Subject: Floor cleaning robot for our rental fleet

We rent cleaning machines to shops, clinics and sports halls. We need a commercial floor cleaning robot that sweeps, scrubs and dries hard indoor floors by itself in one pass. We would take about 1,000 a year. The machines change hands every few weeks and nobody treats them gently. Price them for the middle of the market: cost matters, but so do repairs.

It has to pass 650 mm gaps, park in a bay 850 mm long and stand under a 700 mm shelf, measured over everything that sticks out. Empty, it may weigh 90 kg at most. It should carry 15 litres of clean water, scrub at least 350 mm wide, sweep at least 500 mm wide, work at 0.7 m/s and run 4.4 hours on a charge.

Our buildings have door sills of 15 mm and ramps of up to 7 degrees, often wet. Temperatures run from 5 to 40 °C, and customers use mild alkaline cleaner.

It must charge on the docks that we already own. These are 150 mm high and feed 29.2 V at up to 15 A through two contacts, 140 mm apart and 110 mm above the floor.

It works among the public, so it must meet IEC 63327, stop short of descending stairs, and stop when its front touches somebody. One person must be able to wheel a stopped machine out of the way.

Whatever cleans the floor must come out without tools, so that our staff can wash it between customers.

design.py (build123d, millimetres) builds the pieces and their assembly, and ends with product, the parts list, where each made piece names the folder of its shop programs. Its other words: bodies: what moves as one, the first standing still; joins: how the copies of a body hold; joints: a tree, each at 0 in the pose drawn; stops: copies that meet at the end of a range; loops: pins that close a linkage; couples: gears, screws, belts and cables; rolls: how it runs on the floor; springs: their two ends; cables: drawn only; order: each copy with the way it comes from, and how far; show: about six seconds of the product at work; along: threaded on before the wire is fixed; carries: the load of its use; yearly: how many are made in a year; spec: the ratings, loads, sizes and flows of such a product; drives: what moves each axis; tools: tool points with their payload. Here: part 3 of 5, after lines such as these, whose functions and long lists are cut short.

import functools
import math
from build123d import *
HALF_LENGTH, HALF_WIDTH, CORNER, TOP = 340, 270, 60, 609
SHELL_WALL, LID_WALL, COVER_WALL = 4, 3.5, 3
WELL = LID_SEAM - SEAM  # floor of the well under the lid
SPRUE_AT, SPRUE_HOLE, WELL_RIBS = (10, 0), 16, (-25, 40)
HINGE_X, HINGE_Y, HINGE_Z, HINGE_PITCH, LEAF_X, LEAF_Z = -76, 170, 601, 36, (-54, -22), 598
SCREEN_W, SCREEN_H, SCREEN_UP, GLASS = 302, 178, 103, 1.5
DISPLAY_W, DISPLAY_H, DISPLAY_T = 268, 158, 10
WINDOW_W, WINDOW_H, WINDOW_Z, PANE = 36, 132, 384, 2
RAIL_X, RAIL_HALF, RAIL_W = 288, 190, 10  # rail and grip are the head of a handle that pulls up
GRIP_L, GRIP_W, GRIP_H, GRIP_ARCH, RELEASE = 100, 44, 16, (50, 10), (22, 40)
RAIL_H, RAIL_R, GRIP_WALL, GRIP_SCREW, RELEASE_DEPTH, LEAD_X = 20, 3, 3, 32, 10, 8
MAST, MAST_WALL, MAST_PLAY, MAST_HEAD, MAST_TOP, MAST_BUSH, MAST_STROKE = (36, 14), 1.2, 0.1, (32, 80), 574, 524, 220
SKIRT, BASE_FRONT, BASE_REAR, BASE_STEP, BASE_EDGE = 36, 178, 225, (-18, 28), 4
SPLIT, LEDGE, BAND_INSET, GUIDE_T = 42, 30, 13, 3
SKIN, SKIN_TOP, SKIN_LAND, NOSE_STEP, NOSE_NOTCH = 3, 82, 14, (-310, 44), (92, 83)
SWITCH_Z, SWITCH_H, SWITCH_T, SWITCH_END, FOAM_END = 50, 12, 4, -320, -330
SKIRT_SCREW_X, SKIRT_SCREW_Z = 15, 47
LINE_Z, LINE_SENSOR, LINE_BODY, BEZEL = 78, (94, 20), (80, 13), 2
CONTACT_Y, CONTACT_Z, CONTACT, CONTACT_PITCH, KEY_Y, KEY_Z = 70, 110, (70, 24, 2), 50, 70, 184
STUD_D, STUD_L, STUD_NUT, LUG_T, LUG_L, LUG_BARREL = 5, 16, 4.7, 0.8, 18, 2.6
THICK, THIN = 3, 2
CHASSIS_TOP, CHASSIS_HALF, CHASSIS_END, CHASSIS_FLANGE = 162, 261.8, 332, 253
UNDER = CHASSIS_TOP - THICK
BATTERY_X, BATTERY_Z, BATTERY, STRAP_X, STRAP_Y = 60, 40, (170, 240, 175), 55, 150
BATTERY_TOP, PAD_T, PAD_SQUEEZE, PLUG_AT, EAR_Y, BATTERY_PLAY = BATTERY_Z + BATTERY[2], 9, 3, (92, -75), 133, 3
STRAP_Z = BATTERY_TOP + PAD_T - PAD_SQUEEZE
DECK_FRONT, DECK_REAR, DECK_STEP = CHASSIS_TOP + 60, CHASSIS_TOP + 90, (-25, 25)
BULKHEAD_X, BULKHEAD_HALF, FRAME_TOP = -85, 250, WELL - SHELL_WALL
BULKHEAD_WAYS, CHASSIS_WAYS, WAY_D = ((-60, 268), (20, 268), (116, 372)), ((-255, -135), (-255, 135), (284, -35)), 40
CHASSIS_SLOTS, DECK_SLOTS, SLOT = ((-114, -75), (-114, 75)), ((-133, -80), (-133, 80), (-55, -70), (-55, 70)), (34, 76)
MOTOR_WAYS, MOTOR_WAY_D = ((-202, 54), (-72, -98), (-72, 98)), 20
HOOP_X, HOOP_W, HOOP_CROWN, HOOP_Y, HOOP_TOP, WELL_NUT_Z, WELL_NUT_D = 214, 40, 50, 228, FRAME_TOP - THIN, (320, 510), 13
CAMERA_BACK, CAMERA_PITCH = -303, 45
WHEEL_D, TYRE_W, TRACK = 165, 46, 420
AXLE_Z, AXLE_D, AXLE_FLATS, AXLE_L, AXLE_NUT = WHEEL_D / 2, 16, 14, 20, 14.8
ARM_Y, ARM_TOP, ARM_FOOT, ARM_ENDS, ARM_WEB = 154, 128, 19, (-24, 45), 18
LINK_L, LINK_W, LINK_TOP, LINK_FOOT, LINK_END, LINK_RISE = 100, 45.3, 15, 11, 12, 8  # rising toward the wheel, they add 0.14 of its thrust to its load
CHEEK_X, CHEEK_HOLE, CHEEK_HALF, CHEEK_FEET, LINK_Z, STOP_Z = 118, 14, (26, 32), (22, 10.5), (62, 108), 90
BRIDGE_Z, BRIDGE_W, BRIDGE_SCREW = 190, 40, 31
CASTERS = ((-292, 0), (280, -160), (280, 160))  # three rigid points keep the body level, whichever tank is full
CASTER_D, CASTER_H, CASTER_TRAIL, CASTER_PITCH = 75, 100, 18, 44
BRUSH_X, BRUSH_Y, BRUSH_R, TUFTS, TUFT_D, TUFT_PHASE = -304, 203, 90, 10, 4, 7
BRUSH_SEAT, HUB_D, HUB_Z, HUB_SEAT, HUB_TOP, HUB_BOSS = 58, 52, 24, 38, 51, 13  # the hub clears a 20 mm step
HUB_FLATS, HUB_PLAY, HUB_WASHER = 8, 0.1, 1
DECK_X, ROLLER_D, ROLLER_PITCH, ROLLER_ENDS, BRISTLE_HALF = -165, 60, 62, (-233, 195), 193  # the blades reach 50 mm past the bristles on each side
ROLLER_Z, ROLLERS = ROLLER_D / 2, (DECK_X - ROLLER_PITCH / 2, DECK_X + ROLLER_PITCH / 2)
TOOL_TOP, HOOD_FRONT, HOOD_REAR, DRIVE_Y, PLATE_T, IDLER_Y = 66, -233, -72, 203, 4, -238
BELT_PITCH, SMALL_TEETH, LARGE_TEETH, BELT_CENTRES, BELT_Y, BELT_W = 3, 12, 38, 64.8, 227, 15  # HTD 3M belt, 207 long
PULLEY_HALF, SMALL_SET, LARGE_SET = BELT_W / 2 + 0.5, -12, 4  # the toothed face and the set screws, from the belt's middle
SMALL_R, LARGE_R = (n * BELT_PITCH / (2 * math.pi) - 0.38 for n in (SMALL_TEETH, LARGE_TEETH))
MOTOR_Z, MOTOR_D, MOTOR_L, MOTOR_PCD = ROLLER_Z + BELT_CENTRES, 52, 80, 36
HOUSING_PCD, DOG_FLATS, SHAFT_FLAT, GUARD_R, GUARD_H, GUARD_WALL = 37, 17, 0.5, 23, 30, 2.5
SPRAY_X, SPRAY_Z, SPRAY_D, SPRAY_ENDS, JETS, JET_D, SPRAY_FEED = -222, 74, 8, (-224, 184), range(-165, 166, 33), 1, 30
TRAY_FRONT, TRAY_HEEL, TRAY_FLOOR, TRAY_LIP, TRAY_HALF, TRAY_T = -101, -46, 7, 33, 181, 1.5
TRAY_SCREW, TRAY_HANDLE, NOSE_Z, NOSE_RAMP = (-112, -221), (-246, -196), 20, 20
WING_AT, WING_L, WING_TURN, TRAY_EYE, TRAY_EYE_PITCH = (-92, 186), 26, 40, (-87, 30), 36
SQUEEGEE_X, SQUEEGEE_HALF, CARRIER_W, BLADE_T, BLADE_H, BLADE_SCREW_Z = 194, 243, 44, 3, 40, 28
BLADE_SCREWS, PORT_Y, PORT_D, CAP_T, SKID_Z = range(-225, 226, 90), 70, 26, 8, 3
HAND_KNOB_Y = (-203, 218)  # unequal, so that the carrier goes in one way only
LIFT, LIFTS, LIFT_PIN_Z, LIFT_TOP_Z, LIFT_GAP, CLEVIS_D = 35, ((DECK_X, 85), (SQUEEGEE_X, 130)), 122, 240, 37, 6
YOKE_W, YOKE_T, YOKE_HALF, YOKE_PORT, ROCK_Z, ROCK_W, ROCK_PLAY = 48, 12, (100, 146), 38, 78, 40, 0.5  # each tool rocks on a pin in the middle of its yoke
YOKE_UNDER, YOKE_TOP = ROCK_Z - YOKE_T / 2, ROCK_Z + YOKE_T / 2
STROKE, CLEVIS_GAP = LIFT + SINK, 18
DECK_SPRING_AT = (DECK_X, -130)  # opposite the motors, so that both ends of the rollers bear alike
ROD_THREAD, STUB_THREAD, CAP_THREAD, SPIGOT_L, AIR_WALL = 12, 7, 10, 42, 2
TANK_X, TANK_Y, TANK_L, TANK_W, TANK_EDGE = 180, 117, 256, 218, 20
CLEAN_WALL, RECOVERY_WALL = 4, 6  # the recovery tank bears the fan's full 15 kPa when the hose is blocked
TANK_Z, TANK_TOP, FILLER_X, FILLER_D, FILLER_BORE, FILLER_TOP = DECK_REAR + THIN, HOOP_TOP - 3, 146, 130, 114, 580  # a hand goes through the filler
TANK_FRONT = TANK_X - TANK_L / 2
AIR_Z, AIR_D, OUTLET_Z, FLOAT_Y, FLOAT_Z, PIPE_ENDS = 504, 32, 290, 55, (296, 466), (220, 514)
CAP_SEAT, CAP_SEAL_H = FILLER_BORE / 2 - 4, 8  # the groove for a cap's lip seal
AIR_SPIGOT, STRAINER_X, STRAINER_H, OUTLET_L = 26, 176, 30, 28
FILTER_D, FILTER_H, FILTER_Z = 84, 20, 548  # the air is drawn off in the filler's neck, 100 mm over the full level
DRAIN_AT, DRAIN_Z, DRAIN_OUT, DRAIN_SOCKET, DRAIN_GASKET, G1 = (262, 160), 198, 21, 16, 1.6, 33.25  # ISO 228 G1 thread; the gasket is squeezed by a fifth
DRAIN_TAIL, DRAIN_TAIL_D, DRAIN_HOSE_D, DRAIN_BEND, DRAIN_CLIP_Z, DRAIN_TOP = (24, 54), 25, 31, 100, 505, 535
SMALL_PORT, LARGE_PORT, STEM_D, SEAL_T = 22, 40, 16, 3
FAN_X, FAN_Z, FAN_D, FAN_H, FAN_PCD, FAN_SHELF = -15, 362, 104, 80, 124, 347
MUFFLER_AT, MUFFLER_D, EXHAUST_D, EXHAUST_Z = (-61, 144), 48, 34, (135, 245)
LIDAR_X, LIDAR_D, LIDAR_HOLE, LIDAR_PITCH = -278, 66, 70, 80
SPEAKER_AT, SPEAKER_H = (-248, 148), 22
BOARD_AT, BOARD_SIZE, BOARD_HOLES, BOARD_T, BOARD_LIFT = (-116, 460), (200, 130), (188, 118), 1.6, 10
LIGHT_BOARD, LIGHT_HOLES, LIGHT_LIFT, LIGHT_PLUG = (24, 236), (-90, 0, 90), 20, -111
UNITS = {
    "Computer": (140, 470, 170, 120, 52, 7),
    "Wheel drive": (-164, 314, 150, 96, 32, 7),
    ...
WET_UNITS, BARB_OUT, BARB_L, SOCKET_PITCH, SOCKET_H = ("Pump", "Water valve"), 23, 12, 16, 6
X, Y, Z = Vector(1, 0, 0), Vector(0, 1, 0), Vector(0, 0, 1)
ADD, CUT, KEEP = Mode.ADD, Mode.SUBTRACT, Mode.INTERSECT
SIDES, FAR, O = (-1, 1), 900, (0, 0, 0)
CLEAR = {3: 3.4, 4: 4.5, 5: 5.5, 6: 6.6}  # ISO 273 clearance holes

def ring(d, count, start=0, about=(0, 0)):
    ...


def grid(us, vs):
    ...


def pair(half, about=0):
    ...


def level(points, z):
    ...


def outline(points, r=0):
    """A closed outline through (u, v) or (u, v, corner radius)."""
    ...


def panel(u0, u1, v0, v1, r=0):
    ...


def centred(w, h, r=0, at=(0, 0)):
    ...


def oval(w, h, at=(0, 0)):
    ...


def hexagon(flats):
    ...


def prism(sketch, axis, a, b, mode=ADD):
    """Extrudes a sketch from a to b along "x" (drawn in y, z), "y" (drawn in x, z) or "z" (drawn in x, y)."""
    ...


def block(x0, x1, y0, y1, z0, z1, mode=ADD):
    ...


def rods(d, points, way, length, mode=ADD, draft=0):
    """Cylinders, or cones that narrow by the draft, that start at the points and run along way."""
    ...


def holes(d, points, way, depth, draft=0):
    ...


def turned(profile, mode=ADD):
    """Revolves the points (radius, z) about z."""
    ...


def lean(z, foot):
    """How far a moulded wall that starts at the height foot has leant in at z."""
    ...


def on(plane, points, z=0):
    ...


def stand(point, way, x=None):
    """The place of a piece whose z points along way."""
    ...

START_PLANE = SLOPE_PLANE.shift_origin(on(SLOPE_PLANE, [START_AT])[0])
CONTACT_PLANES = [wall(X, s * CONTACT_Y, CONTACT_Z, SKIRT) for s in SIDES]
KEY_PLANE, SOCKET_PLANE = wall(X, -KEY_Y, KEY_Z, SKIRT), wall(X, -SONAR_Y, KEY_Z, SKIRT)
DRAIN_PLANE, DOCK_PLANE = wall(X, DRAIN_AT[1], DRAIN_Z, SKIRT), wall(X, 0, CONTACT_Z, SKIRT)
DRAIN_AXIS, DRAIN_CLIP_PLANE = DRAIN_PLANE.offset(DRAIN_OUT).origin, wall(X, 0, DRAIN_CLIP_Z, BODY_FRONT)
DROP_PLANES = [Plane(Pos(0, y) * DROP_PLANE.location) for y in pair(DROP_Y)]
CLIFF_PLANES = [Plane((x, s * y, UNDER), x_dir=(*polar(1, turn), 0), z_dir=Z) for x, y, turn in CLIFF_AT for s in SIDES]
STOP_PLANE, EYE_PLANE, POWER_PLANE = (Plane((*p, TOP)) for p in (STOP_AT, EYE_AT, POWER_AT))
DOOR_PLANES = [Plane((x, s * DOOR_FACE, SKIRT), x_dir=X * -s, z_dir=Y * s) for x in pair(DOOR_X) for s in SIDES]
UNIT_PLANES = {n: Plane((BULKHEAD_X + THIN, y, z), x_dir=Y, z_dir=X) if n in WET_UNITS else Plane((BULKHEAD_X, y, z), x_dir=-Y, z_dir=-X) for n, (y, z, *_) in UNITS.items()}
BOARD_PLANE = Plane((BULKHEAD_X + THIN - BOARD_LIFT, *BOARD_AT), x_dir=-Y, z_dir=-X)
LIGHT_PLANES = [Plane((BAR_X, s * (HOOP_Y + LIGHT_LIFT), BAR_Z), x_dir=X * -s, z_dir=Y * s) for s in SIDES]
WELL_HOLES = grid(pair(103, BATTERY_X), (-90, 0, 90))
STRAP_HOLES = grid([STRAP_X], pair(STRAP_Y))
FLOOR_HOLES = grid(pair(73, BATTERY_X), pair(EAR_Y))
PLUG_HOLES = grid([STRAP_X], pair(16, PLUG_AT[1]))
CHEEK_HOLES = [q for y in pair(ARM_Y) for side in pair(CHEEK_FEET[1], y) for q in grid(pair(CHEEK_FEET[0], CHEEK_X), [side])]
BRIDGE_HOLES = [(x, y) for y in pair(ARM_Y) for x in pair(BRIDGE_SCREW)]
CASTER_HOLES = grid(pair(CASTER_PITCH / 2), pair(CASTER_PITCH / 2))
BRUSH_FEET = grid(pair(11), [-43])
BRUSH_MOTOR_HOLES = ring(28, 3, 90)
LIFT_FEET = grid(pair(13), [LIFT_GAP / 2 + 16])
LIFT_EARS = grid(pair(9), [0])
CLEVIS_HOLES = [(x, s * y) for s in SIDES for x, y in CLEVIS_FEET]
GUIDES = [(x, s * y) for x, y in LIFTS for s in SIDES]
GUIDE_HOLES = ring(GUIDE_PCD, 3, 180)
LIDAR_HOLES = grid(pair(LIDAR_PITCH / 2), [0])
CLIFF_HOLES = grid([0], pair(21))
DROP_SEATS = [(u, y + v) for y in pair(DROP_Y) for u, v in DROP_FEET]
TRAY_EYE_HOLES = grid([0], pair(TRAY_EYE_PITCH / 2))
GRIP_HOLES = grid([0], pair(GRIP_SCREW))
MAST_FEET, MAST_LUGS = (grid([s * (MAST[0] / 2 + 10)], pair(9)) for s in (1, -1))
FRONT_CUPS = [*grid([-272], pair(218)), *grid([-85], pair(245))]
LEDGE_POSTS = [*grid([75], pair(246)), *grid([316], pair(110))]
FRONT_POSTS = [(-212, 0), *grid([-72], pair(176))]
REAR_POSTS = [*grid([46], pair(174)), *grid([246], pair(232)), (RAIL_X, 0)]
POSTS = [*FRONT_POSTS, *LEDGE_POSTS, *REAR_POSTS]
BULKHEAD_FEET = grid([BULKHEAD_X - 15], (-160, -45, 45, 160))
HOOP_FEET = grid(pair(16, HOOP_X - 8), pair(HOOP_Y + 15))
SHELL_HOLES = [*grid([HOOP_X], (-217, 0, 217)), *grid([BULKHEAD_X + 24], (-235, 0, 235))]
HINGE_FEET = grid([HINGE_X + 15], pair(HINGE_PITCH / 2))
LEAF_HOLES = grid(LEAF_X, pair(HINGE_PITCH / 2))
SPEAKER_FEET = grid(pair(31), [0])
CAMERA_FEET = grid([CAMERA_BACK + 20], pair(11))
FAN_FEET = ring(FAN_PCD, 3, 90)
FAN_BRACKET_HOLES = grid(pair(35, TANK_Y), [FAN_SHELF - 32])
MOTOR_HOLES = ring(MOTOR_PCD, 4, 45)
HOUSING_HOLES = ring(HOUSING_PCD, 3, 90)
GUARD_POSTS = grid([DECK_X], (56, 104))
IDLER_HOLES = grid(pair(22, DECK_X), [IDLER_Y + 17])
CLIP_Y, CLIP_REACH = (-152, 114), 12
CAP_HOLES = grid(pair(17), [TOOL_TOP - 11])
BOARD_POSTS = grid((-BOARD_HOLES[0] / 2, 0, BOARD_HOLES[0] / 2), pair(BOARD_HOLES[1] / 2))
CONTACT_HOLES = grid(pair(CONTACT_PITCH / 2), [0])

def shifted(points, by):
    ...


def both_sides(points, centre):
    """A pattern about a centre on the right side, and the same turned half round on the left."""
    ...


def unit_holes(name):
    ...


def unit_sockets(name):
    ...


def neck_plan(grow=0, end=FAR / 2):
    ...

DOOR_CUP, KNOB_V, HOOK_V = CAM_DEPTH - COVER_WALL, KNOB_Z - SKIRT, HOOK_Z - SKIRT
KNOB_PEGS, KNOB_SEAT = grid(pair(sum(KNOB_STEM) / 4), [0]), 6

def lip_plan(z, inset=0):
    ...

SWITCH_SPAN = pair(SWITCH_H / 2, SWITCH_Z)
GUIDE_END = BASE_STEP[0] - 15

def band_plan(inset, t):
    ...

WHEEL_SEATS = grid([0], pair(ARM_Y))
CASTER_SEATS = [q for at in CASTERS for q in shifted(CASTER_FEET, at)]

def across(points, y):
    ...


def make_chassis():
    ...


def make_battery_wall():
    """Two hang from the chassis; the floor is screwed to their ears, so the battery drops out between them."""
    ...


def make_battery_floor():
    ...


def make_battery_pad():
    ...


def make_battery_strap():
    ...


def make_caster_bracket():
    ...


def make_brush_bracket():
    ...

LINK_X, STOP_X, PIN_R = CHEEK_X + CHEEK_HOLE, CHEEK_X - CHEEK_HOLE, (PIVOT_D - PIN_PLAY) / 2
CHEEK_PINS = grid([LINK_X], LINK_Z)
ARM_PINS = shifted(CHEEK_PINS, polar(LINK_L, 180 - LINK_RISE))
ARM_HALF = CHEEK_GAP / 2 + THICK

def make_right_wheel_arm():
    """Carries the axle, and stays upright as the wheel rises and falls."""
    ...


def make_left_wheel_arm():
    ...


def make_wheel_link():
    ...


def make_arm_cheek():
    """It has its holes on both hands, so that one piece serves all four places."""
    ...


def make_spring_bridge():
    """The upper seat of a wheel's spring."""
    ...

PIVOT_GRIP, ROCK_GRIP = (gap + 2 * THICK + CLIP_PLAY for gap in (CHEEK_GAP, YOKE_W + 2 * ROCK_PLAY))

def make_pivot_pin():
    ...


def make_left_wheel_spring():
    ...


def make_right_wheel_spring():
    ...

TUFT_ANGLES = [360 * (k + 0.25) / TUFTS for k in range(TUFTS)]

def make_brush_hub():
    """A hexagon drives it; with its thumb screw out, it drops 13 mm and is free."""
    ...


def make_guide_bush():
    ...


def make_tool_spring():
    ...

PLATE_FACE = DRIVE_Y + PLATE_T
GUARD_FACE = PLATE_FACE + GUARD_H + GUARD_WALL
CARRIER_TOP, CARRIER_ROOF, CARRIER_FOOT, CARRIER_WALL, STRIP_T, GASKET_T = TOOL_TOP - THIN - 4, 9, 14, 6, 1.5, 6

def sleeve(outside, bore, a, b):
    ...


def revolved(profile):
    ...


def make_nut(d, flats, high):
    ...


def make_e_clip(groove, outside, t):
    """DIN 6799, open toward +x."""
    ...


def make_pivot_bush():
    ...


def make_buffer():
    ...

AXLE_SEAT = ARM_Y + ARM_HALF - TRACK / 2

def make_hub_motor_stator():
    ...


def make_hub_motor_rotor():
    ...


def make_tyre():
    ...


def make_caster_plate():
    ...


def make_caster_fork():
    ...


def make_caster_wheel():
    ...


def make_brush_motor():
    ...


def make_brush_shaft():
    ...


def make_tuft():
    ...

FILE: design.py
def make_belt():
    sine = (LARGE_R - SMALL_R) / BELT_CENTRES
    with BuildPart() as p:
        for grow, mode in ((1.4, ADD), (0, CUT)):
            wheels = ((LARGE_R + grow, 0), (SMALL_R + grow, BELT_CENTRES))
            a, b = ((r * math.sqrt(1 - sine**2), z + r * sine) for r, z in wheels)
            with BuildSketch(Plane.XZ):
                with BuildLine():
                    Line(a, b)
                    ThreePointArc(b, (0, BELT_CENTRES + SMALL_R + grow), (-b[0], b[1]))
                    Line((-b[0], b[1]), (-a[0], a[1]))
                    ThreePointArc((-a[0], a[1]), (0, -LARGE_R - grow), a)
                make_face()
            extrude(amount=BELT_W / 2, both=True, mode=mode)
    return p.part


def make_roller():
    a, b = ROLLER_ENDS
    with BuildPart() as p:
        with BuildSketch(Plane.XY.offset(-BRISTLE_HALF)):
            with PolarLocations(ROLLER_D / 2 - 7, 12):
                Rectangle(14, 6)
            Circle(ROLLER_D / 2, mode=KEEP)
        extrude(amount=2 * BRISTLE_HALF)
        rods(36, [(0, 0, a)], Z, b - a)
        turned([(0, a), (10.98, a), (10.98, a + 9), (7.5, a + 9), (7.5, a + 14), (0, a + 14)], CUT)
        prism(hexagon(DOG_FLATS + 0.2), "z", b - 18.5, b, CUT)
    return p.part


def make_actuator():
    tube = LIFT_TOP_Z - LIFT_PIN_Z - LIFT - 11
    with BuildPart() as p:
        prism(panel(-17, 44, -16, 10, 5), "y", *pair(LIFT_GAP / 2))
        rods(24, [(0, 0, -16)], -Z, tube - 16)
        rods(28, [(29, 0, -16)], -Z, 54)
        holes(14.1, [(0, 0, -3)], -Z, tube)
        for s in SIDES:
            holes(5, across(LIFT_EARS, s * LIFT_GAP / 2), Y * -s, 10)
    return p.part


def make_actuator_rod():
    eye = LIFT_PIN_Z - LIFT_TOP_Z
    with BuildPart() as p:
        rods(14, [(0, 0, -3 - LIFT)], -Z, -eye - 3 - LIFT + 8)
        holes(CLEVIS_D, [(0, -FAR, eye)], Y, 2 * FAR)
    return p.part


def make_fan_housing():
    r = FAN_D / 2
    with BuildPart() as p:
        for x, y in FAN_FEET:
            rods(22, [(x, y, 0)], Z, 4)
        turned([(14, -18), (EXHAUST_D / 2, -18), (EXHAUST_D / 2, 0), (r, 0), (r, FAN_H, 12), (AIR_D / 2, FAN_H), (AIR_D / 2, FAN_H + 18), (14, FAN_H + 18), (14, FAN_H - 4), (r - 4, FAN_H - 4, 8), (r - 4, 4), (14, 4)])
        rods(44, [(0, 0, 14)], Z, 36)
        for w, h in ((FAN_D - 6, 3), (3, FAN_D - 6)):
            prism(centred(w, h), "z", 14, 46)
        holes(6.05, [(0, 0, 50)], -Z, 30)
        holes(CLEAR[4], level(FAN_FEET, 0), Z, 4)
    return p.part


def make_fan_impeller():
    with BuildPart() as p:
        turned([(0, 20.1), (3, 20.1), (3, 51), (42, 51), (42, 53), (6, 55), (0, 64)])
        with BuildSketch(Plane.XY.offset(52)):
            with PolarLocations(27, 9):
                Rectangle(28, 1.5, rotation=30)
        extrude(amount=14)
    return p.part


def make_fan_mount():
    return revolved([(0, -6), (2, -6), (2, 0), (7.5, 0), (7.5, FAN_Z - FAN_SHELF), (2, FAN_Z - FAN_SHELF), (2, 7), (0, 7)])


def make_lidar_base():
    """Its flange lies under the chassis, so that it is changed from below with the covers on."""
    foot = -THICK - 3
    with BuildPart() as p:
        prism(oval(LIDAR_PITCH + 12, LIDAR_D), "z", foot, -THICK)
        turned([(0, -THICK), (LIDAR_D / 2, -THICK), (LIDAR_D / 2, 26), (10.05, 26), (10.05, 10), (0, 10)])
        holes(CLEAR[3], level(LIDAR_HOLES, foot), Z, 3)
    return p.part


def make_lidar_head():
    with BuildPart() as p:
        turned([(0, 10.05), (10, 10.05), (10, 27), (31, 27), (31, 52, 3), (0, 52)])
        holes(12, [(-22, y, 39) for y in pair(9)], -X, 12)
    return p.part


# ---------------------------------------------------------------- bought fittings and electrics
def make_hinge_foot():
    floor = WELL - HINGE_Z
    with BuildPart() as p:
        block(-2, 23, *pair(26), floor, floor + 3)
        block(-2, 4, *pair(10), floor, 0)
        rods(8, [(0, -10, 0)], Y, 20)
        rods(4, [(0, -26, 0)], Y, 52)
        holes(CLEAR[4], level(shifted(HINGE_FEET, (-HINGE_X, 0)), floor), Z, 3)
    return p.part


def make_hinge_leaf():
    top = LEAF_Z - HINGE_Z
    with BuildPart() as p:
        block(8, LEAF_X[1] + 8 - HINGE_X, *pair(26), top - 2, top)
        for s in SIDES:
            rods(8, [(0, s * 10.1, 0)], Y * s, 15.9)
            block(0, 10, s * 10.1, s * 26, top - 2, 0)
        holes(4, [(0, -26, 0)], Y, 52)
        holes(4, level(shifted(LEAF_HOLES, (-HINGE_X, 0)), top), -Z, 2)
    return p.part


def make_screen():
    with BuildPart() as p:
        prism(centred(SCREEN_W, SCREEN_H, 14), "z", -GLASS, 0)
        prism(centred(DISPLAY_W, DISPLAY_H, 3), "z", -GLASS - DISPLAY_T, -GLASS)
        prism(centred(120, 70, 3), "z", -GLASS - DISPLAY_T - 10, -GLASS - DISPLAY_T)
    return p.part


def panel_part(head, depth):
    """A part for a 22 mm panel hole: head is its profile above the panel, from the rim to the axis."""
    return revolved([(0, -depth), (10, -depth), (10, -14), (11, -14), (11, 0), *head])


def make_stop_body():
    return panel_part([(16, 0), (16, 3), (12, 6), (0, 6)], 44)


def make_stop_head():
    return revolved([(0, 6), (10, 6), (10, 11), (16, 13), (16, 21, 3), (0, 22)])


def make_top_camera():
    return panel_part([(33, 0), (33, 2), (30, 3.5), (13, 3.5), (13, 1.5), (0, 1.5)], 30)


def make_camera_lens():
    return revolved([(0, 1.5), (13, 1.5), (13, 3.5), (6, 4.5), (0, 4.5)])


def make_power_button():
    return panel_part([(29, 0), (29, 1.5), (27, 2.5), (17, 2.5), (17, 1), (15, 1), (15, 3, 1), (0, 3)], 36)


def make_start_body():
    return panel_part([(26, 0), (26, 6), (22, 11), (17, 11), (17, 7), (0, 7)], 36)


def make_start_head():
    return revolved([(0, 7), (17, 7), (17, 14, 3), (0, 15)])


def make_key_switch():
    with BuildPart() as p:
        add(panel_part([(14.5, 0), (14.5, 3), (10, 5), (0, 5)], 30))
        block(-1, 1, -4, 4, 1, 5, CUT)
    return p.part


def make_charge_socket():
    return panel_part([(14.5, 0), (14.5, 4), (9, 4), (9, -8), (0, -8)], 26)


def make_release_button():
    with BuildPart() as p:
        add(make_sensor(RELEASE, RELEASE_DEPTH))
        prism(oval(*[v - 6 for v in RELEASE]), "z", 1, 2.5)
    return p.part


def mast_section(inset=0):
    return centred(*[v - 2 * inset for v in MAST], 1)


def make_mast():
    """The handle's fixed tube stands between the tanks, over a post's screw, and is tied to the hoop"""
    half, lug = MAST[0] / 2, HOOP_TOP + THIN
    with BuildPart() as p:
        prism(mast_section(), "z", TANK_Z, MAST_TOP)
        for s, z, points in ((1, TANK_Z, MAST_FEET), (-1, lug, MAST_LUGS)):
            prism(panel(*sorted((s * (half - 6), s * (half + 17))), *pair(16), 4), "z", z, z + THICK)
            holes(CLEAR[5], level(points, z), Z, THICK)
        prism(mast_section(MAST_WALL), "z", TANK_Z, MAST_BUSH, CUT)
        prism(mast_section(2 * MAST_WALL), "z", MAST_BUSH, MAST_TOP, CUT)
        block(-half, 0, *pair(MAST[1] / 2 - MAST_WALL), TANK_Z, TANK_Z + 16, CUT)  # the button's leads come out here
    return p.part


def make_mast_slider():
    """Its foot stops on the mast's bush, and its head takes the rail in a slot"""
    stop, seat = MAST_BUSH - MAST_STROKE, TOP - RAIL_H
    with BuildPart() as p:
        prism(mast_section(MAST_WALL + MAST_PLAY), "z", stop - 30, stop)
        prism(mast_section(2 * MAST_WALL + MAST_PLAY), "z", stop, seat)
        prism(centred(*MAST_HEAD, 4), "z", MAST_TOP + 1, TOP - 1)
        block(*pair(RAIL_W / 2 + MAST_PLAY), -FAR, FAR, seat, TOP, CUT)
        prism(mast_section(3 * MAST_WALL + MAST_PLAY), "z", 0, MAST_TOP, CUT)
        holes(4, level(grid(pair(LEAD_X), [0]), MAST_TOP), Z, TOP - MAST_TOP)
        holes(5, level(GRIP_HOLES, seat), -Z, seat - MAST_TOP)
    return p.part


def make_cable_lug():
    with BuildPart() as p:
        add(sleeve(10, STUD_D + 0.3, 0, LUG_T))
        block(*pair(2), -10, -4, 0, LUG_T)
        rods(5, [(0, -8, LUG_BARREL)], -Y, LUG_L - 8)
    return p.part


def make_sensor(size, depth, case=None):
    """Pushed into its hole from outside; two barbs, on arms that spring from the back of the case, catch behind the wall."""
    w, h = case or (v - 2 * BEZEL for v in size)
    tip, axis = max(w, h) / 2, "y" if w > h else "x"
    slot = [(2.6, 1.5 - depth), (1.2, 1.5 - depth), (1.2, -1.5), (-1, -1.5), (-1, -0.5), (2.6, -0.5)]
    with BuildPart() as p:
        prism(oval(*size), "z", 0, 1)
        prism(centred(w, h) if case else oval(w, h), "z", -depth, 0)
        for s in SIDES:
            prism(outline([(s * (tip - 0.5), -COVER_WALL - 0.1), (s * (tip + 0.7), -COVER_WALL - 0.1), (s * (tip - 0.5), -COVER_WALL - 4)]), axis, -1.5, 1.5)
            prism(outline([(s * (tip - u), v) for u, v in slot]), axis, -FAR, FAR, CUT)
    return p.part


def make_cliff_sensor():
    with BuildPart() as p:
        prism(centred(16, 32, 3), "z", -20, 0)
        prism(centred(16, 52, 3), "z", -3, 0)
        holes(CLEAR[3], level(CLIFF_HOLES, 0), -Z, 3)
        holes(8, level(grid([0], pair(6)), -20), Z, 2)
    return p.part


def make_tray_sensor():
    with BuildPart() as p:
        prism(centred(16, TRAY_EYE_PITCH + 10, 3), "z", 0, 3)
        prism(centred(16, 24, 3), "z", 0, 12)
        holes(CLEAR[4], level(TRAY_EYE_HOLES, 0), Z, 3)
        holes(8, [O], Z, 1)
    return p.part


def make_depth_camera():
    with BuildPart() as p:
        prism(oval(25, 90), "x", -25, 0)
        holes(10, [(-25, 0, z) for z in (-30, -10, 10, 30)], X, 1.5)
        holes(3, [(0, 0, z) for z in pair(CAMERA_PITCH / 2)], -X, 7)
    return p.part


def make_edge_switch():
    with BuildPart() as p:  # it runs round both front corners
        prism(lip_plan(SWITCH_SPAN[1], SKIN), "z", *SWITCH_SPAN)
        prism(lip_plan(SWITCH_SPAN[1], SKIN + SWITCH_T), "z", *SWITCH_SPAN, CUT)
        block(SWITCH_END, FAR, -FAR, FAR, *SWITCH_SPAN, CUT)
    return p.part


def make_front_led_strip():
    with BuildPart() as p:
        prism(neck_plan(4), "z", BASE_FRONT, BASE_FRONT + 8)
        prism(neck_plan(1), "z", BASE_FRONT, BASE_FRONT + 8, CUT)
        block(GUIDE_END, FAR, -FAR, FAR, 0, FAR, CUT)
    return p.part


def make_rear_led_strip():
    with BuildPart() as p:
        prism(band_plan(BAND_INSET + GUIDE_T, 2), "z", BASE_REAR + 8, BASE_REAR + 18)
    return p.part


def make_battery():
    with BuildPart() as p:
        prism(centred(*BATTERY[:2], 8), "z", 0, BATTERY[2])
        prism(centred(20, 30, 3, (PLUG_AT[0] - BATTERY_X, PLUG_AT[1])), "z", BATTERY[2], BATTERY[2] + 14)
        prism(centred(24, 110, 6, (50, 45)), "z", BATTERY[2] - 6, BATTERY[2], CUT)
    return p.part


def make_battery_plug():
    """The battery mates with it as it is raised"""
    seat = STRAP_Z + THICK
    with BuildPart() as p:
        prism(centred(40, 50, 2, PLUG_AT), "z", BATTERY_TOP + 1, BATTERY_TOP + 27)
        prism(panel(STRAP_X - 10, PLUG_AT[0], *pair(23, PLUG_AT[1]), 3), "z", seat, seat + 3)
        prism(centred(20.6, 30.6, 3.3, PLUG_AT), "z", BATTERY_TOP, BATTERY_TOP + 15, CUT)
        holes(CLEAR[4], level(PLUG_HOLES, seat), Z, 3)
    return p.part


def make_unit(name):
    """A cased unit with a screw lug above and below"""
    _, _, w, h, depth, _ = UNITS[name]
    with BuildPart() as p:
        prism(centred(min(w, 40), h + 24, 4), "z", 0, 3)
        prism(centred(w, h, 4), "z", 0, depth)
        holes(CLEAR[4], level(unit_holes(name), 0), Z, 3)
        for u, v in unit_sockets(name):  # one corner is cut off as a key
            prism(outline([(u - 6, v - 5), (u + 6, v - 5), (u + 6, v + 2), (u + 3, v + 5), (u - 6, v + 5)]), "z", depth, depth + SOCKET_H)
        if w > 70:  # cooling fins
            for x in range(10 - w // 2, w // 2 - 9, 10):
                block(x - 3, x + 3, 20 - h / 2, h / 2, depth - 7, depth, CUT)
        if name in WET_UNITS:  # hose barbs
            for s in SIDES:
                rods(8, [(s * w / 2, 0, BARB_OUT)], X * s, BARB_L)
    return p.part


def make_speaker():
    with BuildPart() as p:
        prism(oval(76, 50), "z", 0, 3)
        turned([(0, 3), (23, 3), (14, 13), (14, SPEAKER_H, 1), (0, SPEAKER_H)])
        holes(42, [O], Z, 8, 55)
        holes(CLEAR[4], level(SPEAKER_FEET, 0), Z, 3)
    return p.part


def make_filler_cap(vent=False):
    """Rigid, so that the suction doesn't draw it down on the air filter"""
    groove = [(CAP_SEAT + 0.5, -10), (CAP_SEAT + 1.5, -CAP_SEAL_H), (CAP_SEAT, -CAP_SEAL_H), (CAP_SEAT, 0)]
    with BuildPart() as p:
        turned([(CAP_SEAT - 3, -10), *groove, (FILLER_D / 2 + 1, 0), (FILLER_D / 2 + 1, 5, 2), (0, 5), (0, 1), (CAP_SEAT - 3, 1)])
        prism(oval(70, 10), "z", 5, 14)
        if vent:
            holes(2, [(0, 20, 0)], Z, 5)
    return p.part


def make_cap_seal():
    """Stretched into the cap's groove; the outer air presses its lip on the filler's bore"""
    seat, back, lip = CAP_SEAT - 0.3, CAP_SEAT + 1.5, FILLER_BORE / 2 + 0.8
    return revolved([(seat, -CAP_SEAL_H), (back + 0.5, -CAP_SEAL_H), (lip, -3), (lip, -1.5), (lip - 0.8, -1.5), (back, 2 - CAP_SEAL_H), (back, 0), (seat, 0)])


def port_fitting(seat, inside, barb, bore):
    """Pushed into a port's seal; its flange bears on z = 0 and its barb points to +z"""
    return revolved([(bore / 2, -inside), (seat / 2 - 1, -inside), (seat / 2, 1 - inside), (seat / 2, 0), (seat / 2 + 4, 0), (seat / 2 + 4, 3), (barb / 2, 3), (barb / 2, 21), (bore / 2, 21)])


def make_outlet_fitting():
    """A barb on both sides of the tank's wall"""
    with BuildPart() as p:
        add(port_fitting(STEM_D, 12, 8, 5))
        add(sleeve(8, 5, -OUTLET_L, -12))
    return p.part


def make_strainer():
    """Lies on the tank's floor at the end of a loop of hose, and is lifted out through the filler"""
    with BuildPart() as p:
        turned([(15, 0), (18, 0), (18, 12, 3), (4, 14), (4, STRAINER_H), (2.5, STRAINER_H), (2.5, 10), (15, 8)])
        for way in (X, Y):
            holes(4, [Z * 3 - way * 20], way, 40)
    return p.part


def make_air_filter():
    r, stem = FILTER_D / 2, AIR_D / 2
    with BuildPart() as p:
        turned([(stem - AIR_WALL, -14), (stem, -14), (stem, 0), (r, 0, 3), (r, FILTER_H), (0, FILTER_H), (0, FILTER_H - 2), (r - 2, FILTER_H - 2), (r - 2, 2), (stem - AIR_WALL, 2)])
        holes(14, level([*ring(FILTER_D - 24, 10), *ring(24, 4)], FILTER_H), -Z, 2)
    return p.part


def make_snorkel():
    """Inside the recovery tank it leads from the air's port up to the filler, where the water's surge is least"""
    run = FILLER_X - (TANK_FRONT - SEAL_T + AIR_SPIGOT - 14)
    return bent_pipe([(-run, 0, 0), O, (0, 0, FILTER_Z - AIR_Z)], 28, AIR_D + 8, AIR_D - 2)


def make_neck_seal():
    """Grips a tank's neck and presses its lip on the floor of the well"""
    r = FILLER_D / 2
    return revolved([(r - 0.6, -0.4), (r + 12, -0.4), (r + 12, 2), (r + 4, 4), (r + 2.5, 12), (r - 0.6, 12)])


def make_blanking_plug():
    r = SPRUE_HOLE / 2
    return revolved([(0, -SHELL_WALL - 3), (r - 0.5, -SHELL_WALL - 3), (r + 0.6, -SHELL_WALL), (r + 0.6, 0), (r + 3, 0), (r + 3, 2, 1), (0, 2)])


def make_well_nut():
    flange, r = HOOP_Y - TANK_Y - TANK_W / 2, WELL_NUT_D / 2 + 0.5
    return revolved([(0, -20), (r - 1, -20), (r, -19), (r, 0), (9, 0), (9, flange), (3, flange), (3, -18), (0, -18)])


def make_grommet(hole, t):
    r = hole / 2
    return revolved([(r - 3, -2), (r + 3, -2), (r + 3, 0), (r + 0.5, 0), (r + 0.5, t), (r + 1, t), (r - 1, t + 3), (r - 3, t + 3)])


def make_slot_grommet():
    with BuildPart() as p:
        for grow, a, b, mode in ((3, -2, 0, ADD), (0.5, 0, THICK, ADD), (1, THICK, THICK + 1.5, ADD), (-2, -2, THICK + 1.5, CUT)):
            prism(centred(SLOT[0] + 2 * grow, SLOT[1] + 2 * grow, 6 + grow), "z", a, b, mode)
    return p.part


def make_float_switch():
    return revolved([(0, -55), (7.5, -55), (7.5, -20), (4, -20), (4, -15), (STEM_D / 2, -13), (STEM_D / 2, 0), (12, 0), (12, 5), (0, 5)])


def make_port_seal(port, stem):
    """Squeezed by a fifth between the tank's wall and the stem"""
    squeeze = (port - stem) / 16
    inner, outer = stem / 2 - squeeze, port / 2 + squeeze
    return revolved([(inner, -8), (outer - 1, -8), (outer, -6), (outer, 0), (port / 2 + 4, 0), (port / 2 + 4, SEAL_T), (inner, SEAL_T)])


def bent_pipe(corners, radius, outside, bore):
    with BuildPart() as p:
        with BuildLine():
            FilletPolyline(*corners, radius=radius)
        with BuildSketch(Plane(Vector(corners[0]), z_dir=Vector(corners[1]) - Vector(corners[0]))):
            Circle(outside / 2)
            Circle(bore / 2, mode=CUT)
        sweep()
    return p.part


def make_air_elbow():
    run, drop = TANK_FRONT - SEAL_T - 5 - FAN_X, AIR_Z - FAN_Z - FAN_H - 2
    return bent_pipe([(0, 0, -drop), O, (run, 0, 0)], 36, AIR_D + 8, AIR_D - 2)  # stretched over both spigots


def make_exhaust_hose():
    """Stretched over the spigots of the fan and the muffler"""
    fan, muffler, lead = (FAN_X, TANK_Y), MUFFLER_AT, 16
    corners = [(*fan, FAN_Z - 2), (*fan, FAN_Z - 18 - lead), (*muffler, EXHAUST_Z[1] + lead), (*muffler, EXHAUST_Z[1] - 16)]
    return bent_pipe(corners, 40, EXHAUST_D + 6, EXHAUST_D - 2)


def make_muffler():
    """Stands between two grommets, and lets the air out under the chassis"""
    (low, top), r, case = EXHAUST_Z, EXHAUST_D / 2, (CHASSIS_TOP + 3, DECK_FRONT - 2)
    return revolved([(r - 3, low), (r, low), (r, case[0]), (MUFFLER_D / 2, case[0], 2), (MUFFLER_D / 2, case[1], 2), (r, case[1]), (r, top), (r - 3, top)])


def make_drain_fitting():
    """Ends flush with the tank's floor; its threaded socket lies against the inside of the rear cover"""
    flange, out, mouth = TANK_Z - SEAL_T, DRAIN_PLANE.z_dir, DRAIN_PLANE.offset(-COVER_WALL).origin
    corner = mouth - out * ((mouth.X - DRAIN_AT[0]) / out.X)
    with BuildPart() as p:
        add(bent_pipe([(*DRAIN_AT, TANK_Z + RECOVERY_WALL), corner, mouth - out * (DRAIN_SOCKET + 2)], 36, AIR_D, AIR_D - 2 * AIR_WALL))
        add(Pos(*DRAIN_AT) * sleeve(AIR_D + 8, AIR_D - AIR_WALL, flange - 3, flange))
        rods(42, [mouth], -out, DRAIN_SOCKET + 4)
        holes(AIR_D - 2 * AIR_WALL - 2, [mouth], -out, DRAIN_SOCKET + 4)
        holes(G1, [mouth], -out, DRAIN_SOCKET)
    return p.part


DRAIN_SPIGOT = COVER_WALL + DRAIN_SOCKET - DRAIN_GASKET


def make_drain_elbow():
    r, end = DRAIN_TAIL_D / 2, DRAIN_TAIL[1]
    barbs = [q for z in (end - 18, end - 12, end - 6) for q in ((r, z), (r + 0.6, z))]
    with BuildPart() as p:
        prism(hexagon(41), "z", 0, 5)
        rods(G1, [O], -Z, DRAIN_SPIGOT)
        rods(AIR_D, [O], Z, DRAIN_OUT + r + 2)
        add(stand(Z * DRAIN_OUT, -X) * revolved([(0, 0), (r, 0), *barbs, (r - 0.5, end), (0, end)]))
        holes(26, [(0, 0, -DRAIN_SPIGOT)], Z, DRAIN_SPIGOT + DRAIN_OUT + r - 1)
        holes(DRAIN_TAIL_D - 4, [Z * DRAIN_OUT], -X, end)
    return p.part


def make_drain_hose():
    """It leaves level, 60 mm under the tank's floor; taken from its clip, it falls all the way to a floor drain"""
    x, y, z = DRAIN_AXIS
    return bent_pipe([(x, y - DRAIN_TAIL[0], z), (x, 0, z), (x, 0, DRAIN_TOP)], DRAIN_BEND, DRAIN_HOSE_D, DRAIN_TAIL_D - 0.4)


def make_hose_clamp():
    r = DRAIN_HOSE_D / 2
    with BuildPart() as p:
        add(sleeve(2 * r + 0.8, 2 * r - 0.6, *pair(4.5)))
        block(r - 0.1, r + 8, *pair(7), *pair(5.5))
        rods(7, [(r + 4, 7, 0)], Y, 6)
    return p.part


def make_drain_plug():
    r = DRAIN_TAIL_D / 2 + 0.3
    with BuildPart() as p:
        turned([(0, -16), (r - 2, -16), (r, -13), (r, 0), (r + 4, 0), (r + 4, 4, 1.5), (0, 4)])
        prism(oval(6, DRAIN_TAIL_D), "z", 4, 14)
    return p.part


def make_hose_clip():
    reach, r = DRAIN_AXIS.X - DRAIN_CLIP_PLANE.origin.X, DRAIN_HOSE_D / 2 - 0.3
    with BuildPart() as p:
        block(*pair(9), *pair(7), 0, reach - r + 2)
        rods(2 * r + 6, [(0, -7, reach)], Y, 14)
        holes(2 * r, [(0, -7, reach)], Y, 14)
        block(*pair(r - 1.2), -7, 7, reach, FAR, CUT)
        holes(CLEAR[4], [O], Z, reach)
        holes(9, [(0, 0, 5)], Z, reach)
    return p.part


def make_tube_clip():
    """Its screw draws the slit shut, so that the spray bar's jets stay over their holes"""
    with BuildPart() as p:
        prism(outline([(-6, 0), (CLIP_REACH + 6, 0), (CLIP_REACH + 6, 4), (6, 4), (6, 14, 5), (-6, 14, 5)]), "y", -6, 6)
        holes(8, [(0, -6, SPRAY_Z - TOOL_TOP)], Y, 12)
        prism(outline([(2, SPRAY_Z - TOOL_TOP), (2, 1.4), (FAR, 1.4), (FAR, 2), (2.6, 2), (2.6, SPRAY_Z - TOOL_TOP)]), "y", -6, 6, CUT)
        holes(CLEAR[4], [(CLIP_REACH, 0, 0)], Z, 4)
    return p.part


def make_tube_elbow():
    with BuildPart() as p:
        rods(14, [(0, -14, 0)], Y, 26)
        rods(13, [(0, -6, 0)], X, 22)
        holes(SPRAY_D - 0.6, [O], Y, 12)
        holes(6, [(0, -9, 0)], Y, 9)
        holes(5, [(0, -6, 0)], X, 22)
    return p.part


def make_pipe_plug():
    r = AIR_D / 2 - AIR_WALL - 0.04
    return revolved([(0, -6), (r - 0.6, -6), (r, -5.4), (r, 0), (0, 0)])


def make_tube_cap():
    return revolved([(3.7, -10), (6.5, -10), (6.5, 4), (0, 4), (0, 0), (3.7, 0)])


# ---------------------------------------------------------------- places of the copies; of a pair, the left one comes first
HAND = {-1: "left", 1: "right"}
ENDS = ("front", "rear")
LATCHES = [f"{end} {HAND[s]} latch" for end in ENDS for s in SIDES]
HALF_TURN = {-1: Rot(Z=180), 1: Location()}
WHEELS = [stand((0, s * TRACK / 2, AXLE_Z), Y * s, X) for s in SIDES]
LINKS = [Pos(x, y, z) * Rot(Y=LINK_RISE) for y in pair(ARM_Y) for x, z in CHEEK_PINS]
PIVOT_PINS = [stand((x, s * (ARM_Y + ARM_HALF), z), Y * -s, Z) for s in SIDES for x, z in (*ARM_PINS, *CHEEK_PINS, (STOP_X, STOP_Z))]
BRUSH_MOTORS = [Pos(BRUSH_X, s * BRUSH_Y, BRUSH_SEAT) * HALF_TURN[s] for s in SIDES]
BRUSHES = [Pos(BRUSH_X, s * BRUSH_Y) * Rot(Z=TUFT_PHASE) for s in SIDES]
CLEVIS_PINS = [stand((x, -CLEVIS_GAP / 2 - THIN, LIFT_PIN_Z), Y, -Z) for x, _ in LIFTS]
ROCK_PINS = [stand((x + YOKE_W / 2 + ROCK_PLAY + THICK, 0, ROCK_Z), -X, -Z) for x, _ in LIFTS]
BUFFERS = [*[(at, Z) for at in level(WHEEL_SEATS, ARM_TOP)], *[(at, -Z) for at in level(WHEEL_SEATS, BRIDGE_Z)], ((*DECK_SPRING_AT, TOOL_TOP), Z), ((*DECK_SPRING_AT, UNDER), -Z)]
KNOBS = [q.shift_origin(on(q, [(0, KNOB_V)])[0]).offset(-DOOR_CUP) for q in DOOR_PLANES]
TERMINALS = [q.location * Rot(Y=180) for q in CONTACT_PLANES]  # z points into the robot from the contact's back
HINGES = [Pos(HINGE_X, y, HINGE_Z) for y in pair(HINGE_Y)]
SQUEEGEE = Pos(SQUEEGEE_X, 0)
GROMMETS = [*[stand((BULKHEAD_X, y, z), X) for y, z in BULKHEAD_WAYS], *[stand(at, -Z) for at in level(CHASSIS_WAYS, CHASSIS_TOP)], *[stand((*MUFFLER_AT, z), Z) for z in (UNDER, DECK_FRONT)]]
SPRAY_ELBOW = Plane(Pos(SPRAY_X, SPRAY_ENDS[0], SPRAY_Z) * Rot(Y=-SPRAY_FEED))
BLADE_FACE = CARRIER_W / 2 + BLADE_T
BEARING_Y = (PLATE_FACE - 6, PLATE_FACE + 1, IDLER_Y + 7)
PANEL_NUTS = [(plane, SHELL_WALL) for plane in (STOP_PLANE, EYE_PLANE, POWER_PLANE, START_PLANE)] + [(plane, COVER_WALL) for plane in (KEY_PLANE, SOCKET_PLANE)]


def axle(x, y, z=ROLLER_Z):
    return stand((x, y, z), Y, -X)


def port(side, ports, k, out=0):
    _, mouth, way = ports[k]
    return stand(Vector(mouth) + Y * side * TANK_Y - way * out, -way)


def fixing(kind, points, way, body="frame"):
    return [(kind, Vector(p), way, body) for p in points]


# Screws by what they hold: kind, the point under the head, the way in, and the body that carries them.
# Those in metal on the chassis, the arms and both tools go in with thread locker; thumb screws and knobs have a nylon patch.
FIXINGS = {
    "posts": fixing("Screw M6x12", level(POSTS, UNDER), Z),
    "battery walls": fixing("Screw M5x8", level(WELL_HOLES, CHASSIS_TOP), -Z),
    "battery floor": fixing("Screw M5x8", level(FLOOR_HOLES, BATTERY_Z - THICK), Z),
    "battery plug": fixing("Screw M4x10", level(PLUG_HOLES, STRAP_Z + THICK + 3), -Z),
    "caster brackets": fixing("Screw M5x10", level(CASTER_SEATS, UNDER - THICK), Z),
    "casters": fixing("Screw M5x8", level([q for at in CASTERS for q in shifted(CASTER_HOLES, at)], CASTER_H - 2.5), Z),
    "brush brackets": fixing("Screw M5x10", level(both_sides(BRUSH_FEET, (BRUSH_X, BRUSH_Y)), UNDER - THICK), Z),
    **{f"{HAND[s]} brush motor": fixing("Screw M3x8", on(Plane(p), BRUSH_MOTOR_HOLES, -THICK), Z) for s, p in zip(SIDES, BRUSH_MOTORS)},

    **{f"{HAND[s]} brush hub": fixing("Thumb screw", [(BRUSH_X, s * BRUSH_Y, HUB_SEAT - HUB_WASHER)], Z, f"{HAND[s]} brush") for s in SIDES},
    "cliff sensors": fixing("Screw M3x8", [v for q in CLIFF_PLANES for v in on(q, CLIFF_HOLES, -3)], Z),
    "arm cheeks": fixing("Screw M6x12", level(CHEEK_HOLES, CHASSIS_TOP), -Z),
    "spring bridges": fixing("Screw M5x8", level(BRIDGE_HOLES, CHASSIS_TOP + THIN), -Z),
    "guide bushes": fixing("Screw M4x12", level([q for at in GUIDES for q in shifted(GUIDE_HOLES, at)], CHASSIS_TOP + 5), -Z),
    "lift cheeks": fixing("Screw M5x10", level([q for x, _ in LIFTS for q in both_sides(LIFT_FEET, (x, 0))], CHASSIS_TOP + THICK), -Z),
    "actuators": [f for s in SIDES for x, _ in LIFTS for f in fixing("Screw M5x10", across(shifted(LIFT_EARS, (x, LIFT_TOP_Z)), s * (LIFT_GAP / 2 + THICK)), Y * -s)],
    "deck rods": fixing("Screw M6x20", level(GUIDES[:2], YOKE_UNDER), Z, "deck yoke"),
    "squeegee rods": fixing("Screw M6x20", level(GUIDES[2:], YOKE_UNDER), Z, "squeegee yoke"),
    "deck clevis": fixing("Screw M5x12", level(shifted(CLEVIS_HOLES, (DECK_X, 0)), YOKE_TOP + THIN), -Z, "deck yoke"),
    "squeegee clevis": fixing("Screw M5x12", level(shifted(CLEVIS_HOLES, (SQUEEGEE_X, 0)), YOKE_TOP + THIN), -Z, "squeegee yoke"),
    "bearing housings": fixing("Screw M4x8", across([q for x in ROLLERS for q in shifted(HOUSING_HOLES, (x, ROLLER_Z))], DRIVE_Y - 4), Y, "deck"),
    "roller motors": fixing("Screw M4x10", across([q for x in ROLLERS for q in shifted(MOTOR_HOLES, (x, MOTOR_Z))], PLATE_FACE), -Y, "deck"),
    "large pulleys": [f for x, end in zip(ROLLERS, ENDS) for f in fixing("Set screw M4x6", [(x, BELT_Y + LARGE_SET, ROLLER_Z - 10 + SHAFT_FLAT)], Z, f"{end} roller")],
    "small pulleys": [f for x, end in zip(ROLLERS, ENDS) for f in fixing("Set screw M3x4", [(x, BELT_Y + SMALL_SET, MOTOR_Z + 6.5 - SHAFT_FLAT)], -Z, f"{end} roller rotor")],
    "belt guard": fixing("Screw M4x10", across(GUARD_POSTS, GUARD_FACE), -Y, "deck"),
    "idler stubs": fixing("Screw M4x8", across(grid(ROLLERS, [ROLLER_Z]), IDLER_Y - THICK), Y, "deck"),
    "idler plate": fixing("Thumb screw", level(IDLER_HOLES, TOOL_TOP + THICK), -Z, "deck"),
    "debris tray": fixing("Thumb screw", [(*TRAY_SCREW, TOOL_TOP)], -Z, "deck"),
    "tube clips": fixing("Screw M4x8", level(grid([SPRAY_X + CLIP_REACH], CLIP_Y), TOOL_TOP + 4), -Z, "deck"),
    "tray sensor": fixing("Screw M4x8", level(shifted(TRAY_EYE_HOLES, TRAY_EYE), TOOL_TOP + 3), -Z, "deck"),
    "blades": [f for s in SIDES for f in fixing("Screw M4x10", [(SQUEEGEE_X + s * (BLADE_FACE + STRIP_T), y, BLADE_SCREW_Z) for y in BLADE_SCREWS], X * -s, "squeegee")],
    "squeegee caps": [f for s in SIDES for f in fixing("Screw M4x16", across(shifted(CAP_HOLES, (SQUEEGEE_X, 0)), s * (SQUEEGEE_HALF + CAP_T)), Y * -s, "squeegee")],
    "carrier": fixing("Hand knob", level(grid([SQUEEGEE_X], HAND_KNOB_Y), TOOL_TOP), -Z, "squeegee"),
    "battery strap": fixing("Screw M5x10", level(STRAP_HOLES, CHASSIS_TOP + THICK), -Z),
    "lidar": fixing("Screw M3x8", level(shifted(LIDAR_HOLES, (LIDAR_X, 0)), UNDER - 3), Z),
    "front cover": fixing("Screw M5x10", level(FRONT_CUPS, CHASSIS_TOP + COVER_WALL), -Z),
    "skirt": [f for s in SIDES for f in fixing("Screw M4x10", [(SKIRT_SCREW_X, s * (HALF_WIDTH - lean(SKIRT_SCREW_Z - 4, SKIRT)), SKIRT_SCREW_Z)], Y * -s)],
    "rear cover": fixing("Screw M6x12", level(LEDGE_POSTS, BASE_REAR + 1.6), -Z),
    "contacts": [f for q in CONTACT_PLANES for f in fixing("Screw M4x10", on(q, CONTACT_HOLES, CONTACT[2]), -q.z_dir)],
    **{f"door knob {n}": fixing("Screw M4x12", [q.offset(KNOB_SEAT).origin], -q.z_dir, latch) for n, (q, latch) in enumerate(zip(KNOBS, LATCHES), 1)},
    "upper deck": fixing("Screw M6x12", [*level(FRONT_POSTS, DECK_FRONT + THIN), *level(REAR_POSTS, TANK_Z)], -Z),
    "bulkhead": fixing("Screw M5x8", level(BULKHEAD_FEET, DECK_FRONT + 2 * THIN), -Z),
    "units": [f for name, q in UNIT_PLANES.items() for f in fixing("Screw M4x8", on(q, unit_holes(name), 3), -q.z_dir)],
    "controller": fixing("Screw M3x8", on(BOARD_PLANE, BOARD_POSTS, BOARD_T), X),
    "fan bracket": fixing("Screw M5x8", [(BULKHEAD_X + THIN + THICK, y, z) for y, z in FAN_BRACKET_HOLES], -X),
    "fan": fixing("Screw M4x10", level(shifted(FAN_FEET, (FAN_X, TANK_Y)), FAN_Z + 4), -Z),
    "camera bracket": fixing("Screw M4x8", level(CAMERA_FEET, DECK_FRONT + THIN + THICK), -Z),
    **{f"drop sensor {n}": fixing("Screw M3x8", on(q, CLIFF_HOLES, -3), q.z_dir) for n, q in enumerate(DROP_PLANES, 1)},
    "drop brackets": fixing("Screw M4x8", level(DROP_SEATS, DECK_FRONT + THIN + THICK), -Z),
    "speaker": fixing("Screw M4x8", level(shifted(SPEAKER_FEET, SPEAKER_AT), DECK_FRONT + THIN + 3), -Z),
    "depth camera": fixing("Screw M3x8", [(CAMERA_BACK + THICK, 0, z) for z in pair(CAMERA_PITCH / 2, WINDOW_Z)], -X),
    "hoop": fixing("Screw M5x8", level(HOOP_FEET, TANK_Z + THIN), -Z),
    "tanks": [f for s in SIDES for f in fixing("Screw M6x20", [(HOOP_X, s * (HOOP_Y + THIN), z) for z in WELL_NUT_Z], Y * -s)],
    "light boards": [f for q in LIGHT_PLANES for f in fixing("Screw M3x8", on(q, grid([0], LIGHT_HOLES), BOARD_T), -q.z_dir)],
    "mast foot": fixing("Screw M5x8", level(shifted(MAST_FEET, (RAIL_X, 0)), TANK_Z + THICK), -Z),
    "mast lug": fixing("Screw M5x8", level(shifted(MAST_LUGS, (RAIL_X, 0)), HOOP_TOP + THIN + THICK), -Z),
    "rear grip": fixing("Screw M5x35", level(shifted(GRIP_HOLES, (RAIL_X, 0)), TOP + GRIP_WALL), -Z, "handle"),
    "hose clip": fixing("Screw M4x16", [DRAIN_CLIP_PLANE.offset(5).origin], -DRAIN_CLIP_PLANE.z_dir),
    "shell": fixing("Screw M5x8", level(SHELL_HOLES, WELL), -Z),
    "hinge feet": fixing("Screw M4x12", level([q for y in pair(HINGE_Y) for q in shifted(HINGE_FEET, (0, y))], WELL + 3), -Z),
    "hinge leaves": fixing("Tapping screw 3.5x9.5", level([q for y in pair(HINGE_Y) for q in shifted(LEAF_HOLES, (0, y))], LEAF_Z - 2), Z, "lid"),
}
SCREWS = [(group, *f) for group, some in FIXINGS.items() for f in some]

# Sheet that is thinner than its screw carries self-clinching nuts: thread, thickness clamped, and the sheets in the order of the screws
CLINCHED = {
    "battery walls": (5, THICK + THIN, "Battery wall-1", "Battery wall-2"),
    "battery floor": (5, THICK + THIN, "Battery wall-1", "Battery wall-2"),
    "battery plug": (4, 3 + THICK, "Battery strap-1"),
    "casters": (5, 2.5 + THICK, "Caster bracket-1", "Caster bracket-2", "Caster bracket-3"),
    "arm cheeks": (6, 2 * THICK, "Arm cheek-1", "Arm cheek-2", "Arm cheek-3", "Arm cheek-4"),
    **dict.fromkeys(("caster brackets", "brush brackets", "lift cheeks", "battery strap"), (5, 2 * THICK, "Chassis-1")),
    "guide bushes": (4, 5 + THICK, "Chassis-1"),
    "front cover": (5, COVER_WALL + THICK, "Chassis-1"),
    "spring bridges": (5, THIN + THICK, "Chassis-1"),
    "idler plate": (4, THICK + THIN, "Hood-1"),
    "debris tray": (4, THIN + TRAY_T, "Debris tray-1"),
    "tube clips": (4, 4 + THIN, "Hood-1"),
    **dict.fromkeys(("bulkhead", "hoop"), (5, 2 * THIN, "Upper deck-1")),
    **dict.fromkeys(("camera bracket", "drop brackets", "speaker"), (4, THICK + THIN, "Upper deck-1")),
    "tray sensor": (4, 3 + THIN, "Hood-1"),
    "mast foot": (5, THICK + THIN, "Upper deck-1"),
    "mast lug": (5, THICK + THIN, "Tank hoop-1"),
    "units": (4, 3 + THIN, "Bulkhead-1"),
    "fan bracket": (5, THICK + THIN, "Bulkhead-1"),
    "hinge feet": (4, 3 + SHELL_WALL + THIN, "Bulkhead-1"),
    "shell": (5, SHELL_WALL + THIN, "Tank hoop-1", "Bulkhead-1"),
}
# Each nut: kind, the point on the sheet's far face, the way that it stands out, and the sheet
NUTS = [
    *[(f"Clinch nut M{d}", at + way * grip, way, sheets[k * len(sheets) // len(FIXINGS[held])]) for held, (d, grip, *sheets) in CLINCHED.items() for k, (_, at, way, _) in enumerate(FIXINGS[held])],
    ("Clinch nut M6", (*DECK_SPRING_AT, CHASSIS_TOP), Z, "Chassis-1"),
    ("Clinch nut M6", (*DECK_SPRING_AT, TOOL_TOP - THIN), -Z, "Hood-1"),
    *[("Clinch nut M6", (*at, BRIDGE_Z + THIN), Z, f"Spring bridge-{n}") for n, at in enumerate(WHEEL_SEATS, 1)],
    *[("Clinch nut M6", (*at, ARM_TOP - THICK), -Z, f"{HAND[s].title()} wheel arm-1") for s, at in zip(SIDES, WHEEL_SEATS)],
    *[("Clinch nut M4", (*at, FAN_SHELF - THICK), -Z, "Fan bracket-1") for at in shifted(FAN_FEET, (FAN_X, TANK_Y))],
]


def numbered(kinds):
    return [f"{kind}-{kinds[: k + 1].count(kind)}" for k, kind in enumerate(kinds)]


SCREW_NAMES, NUT_NAMES = numbered([f[1] for f in SCREWS]), numbered([n[0] for n in NUTS])


def nuts(kind, piece):
    return [stand(point, way) * piece for name, point, way, _ in NUTS if name == kind]


def screws(kind, piece):
    return [stand(point, -way) * piece for _, name, point, way, _ in SCREWS if name == kind]


def copies(piece, places):
    return [(p.location if isinstance(p, Plane) else p) * piece for p in places]


if __name__ == "__main__":
    assembly = Compound(children=[
        make_chassis(),  # Chassis-1
        *copies(make_battery_wall(), [Pos(BATTERY_X, 0) * HALF_TURN[s] for s in SIDES]),  # Battery wall
        make_battery_floor(),  # Battery floor-1
        Pos(STRAP_X, 0, STRAP_Z) * make_battery_pad(),  # Battery pad-1
        make_battery_plug(),  # Battery plug-1
        make_battery_strap(),  # Battery strap-1
        Pos(BATTERY_X, 0, BATTERY_Z) * make_battery(),  # Battery-1
        *copies(sleeve(7.1, 4, 0, 8), [stand((SKIRT_SCREW_X, s * (CHASSIS_HALF - THICK), SKIRT_SCREW_Z), Y * s) for s in SIDES]),  # Skirt standoff
        *copies(make_caster_bracket(), [Pos(*at) for at in CASTERS]),  # Caster bracket
        *copies(make_caster_plate(), [Pos(*at) for at in CASTERS]),  # Caster plate
        *copies(make_caster_fork(), [Pos(*at) for at in CASTERS]),  # Caster fork
        *copies(make_caster_wheel(), [axle(x + CASTER_TRAIL, y, CASTER_D / 2) for x, y in CASTERS]),  # Caster wheel
        Pos(0, -ARM_Y, AXLE_Z) * make_left_wheel_arm(),  # Left wheel arm-1
        Pos(0, ARM_Y, AXLE_Z) * make_right_wheel_arm(),  # Right wheel arm-1
        *copies(make_wheel_link(), LINKS),  # Wheel link
        *copies(make_arm_cheek(), [Pos(CHEEK_X, y) * HALF_TURN[s] for y in pair(ARM_Y) for s in SIDES]),  # Arm cheek
        *copies(make_pivot_bush(), [p * stand((x, s * LINK_W / 2, 0), Y * s) for p in LINKS for s in SIDES for x in (-LINK_L, 0)]),  # Pivot bush
        *copies(make_pivot_pin(), PIVOT_PINS),  # Pivot pin
        *copies(make_e_clip(8, 16, 1), [p * Pos(Z=PIVOT_GRIP) for p in PIVOT_PINS]),  # Pivot clip
        Pos(0, -ARM_Y, ARM_TOP) * make_left_wheel_spring(),  # Left wheel spring-1
        Pos(0, ARM_Y, ARM_TOP) * make_right_wheel_spring(),  # Right wheel spring-1
        *copies(make_spring_bridge(), [Pos(*at) for at in WHEEL_SEATS]),  # Spring bridge
        *copies(make_buffer(), [stand(*seat) for seat in BUFFERS]),  # Buffer
        *copies(make_hub_motor_stator(), WHEELS),  # Hub motor stator
        *copies(make_hub_motor_rotor(), WHEELS),  # Hub motor rotor
        *copies(make_tyre(), WHEELS),  # Tyre
        *copies(make_nut(AXLE_D, 24, AXLE_NUT), [p * Pos(Z=AXLE_SEAT - THICK - AXLE_NUT) for p in WHEELS]),  # Axle nut
        *copies(make_brush_bracket(), [p * Pos(Z=-BRUSH_SEAT) for p in BRUSH_MOTORS]),  # Brush bracket
        *copies(make_brush_motor(), BRUSH_MOTORS),  # Brush motor
        *copies(make_brush_shaft(), [p * Pos(Z=BRUSH_SEAT) for p in BRUSHES]),  # Brush motor shaft
        *copies(make_brush_hub(), BRUSHES),  # Brush hub
        *copies(sleeve(12, 4.3, HUB_SEAT - HUB_WASHER, HUB_SEAT), BRUSHES),  # Hub washer
        *copies(make_tuft(), [p * Rot(Z=a) for p in BRUSHES for a in TUFT_ANGLES]),  # Tuft
        *copies(make_guide_bush(), [Pos(*at) for at in GUIDES]),  # Guide bush
        *copies(make_grommet(MOTOR_WAY_D, THICK), [stand(at, -Z) for at in level(MOTOR_WAYS, CHASSIS_TOP)]),  # Small grommet
        *copies(make_slot_grommet(), [stand(at, -Z, X) for at in (*level(CHASSIS_SLOTS, CHASSIS_TOP), *level(DECK_SLOTS, DECK_FRONT + THIN))]),  # Slot grommet
        *copies(make_tool_spring(), [Pos(*at, YOKE_TOP) for at in GUIDES[2:]]),  # Tool spring
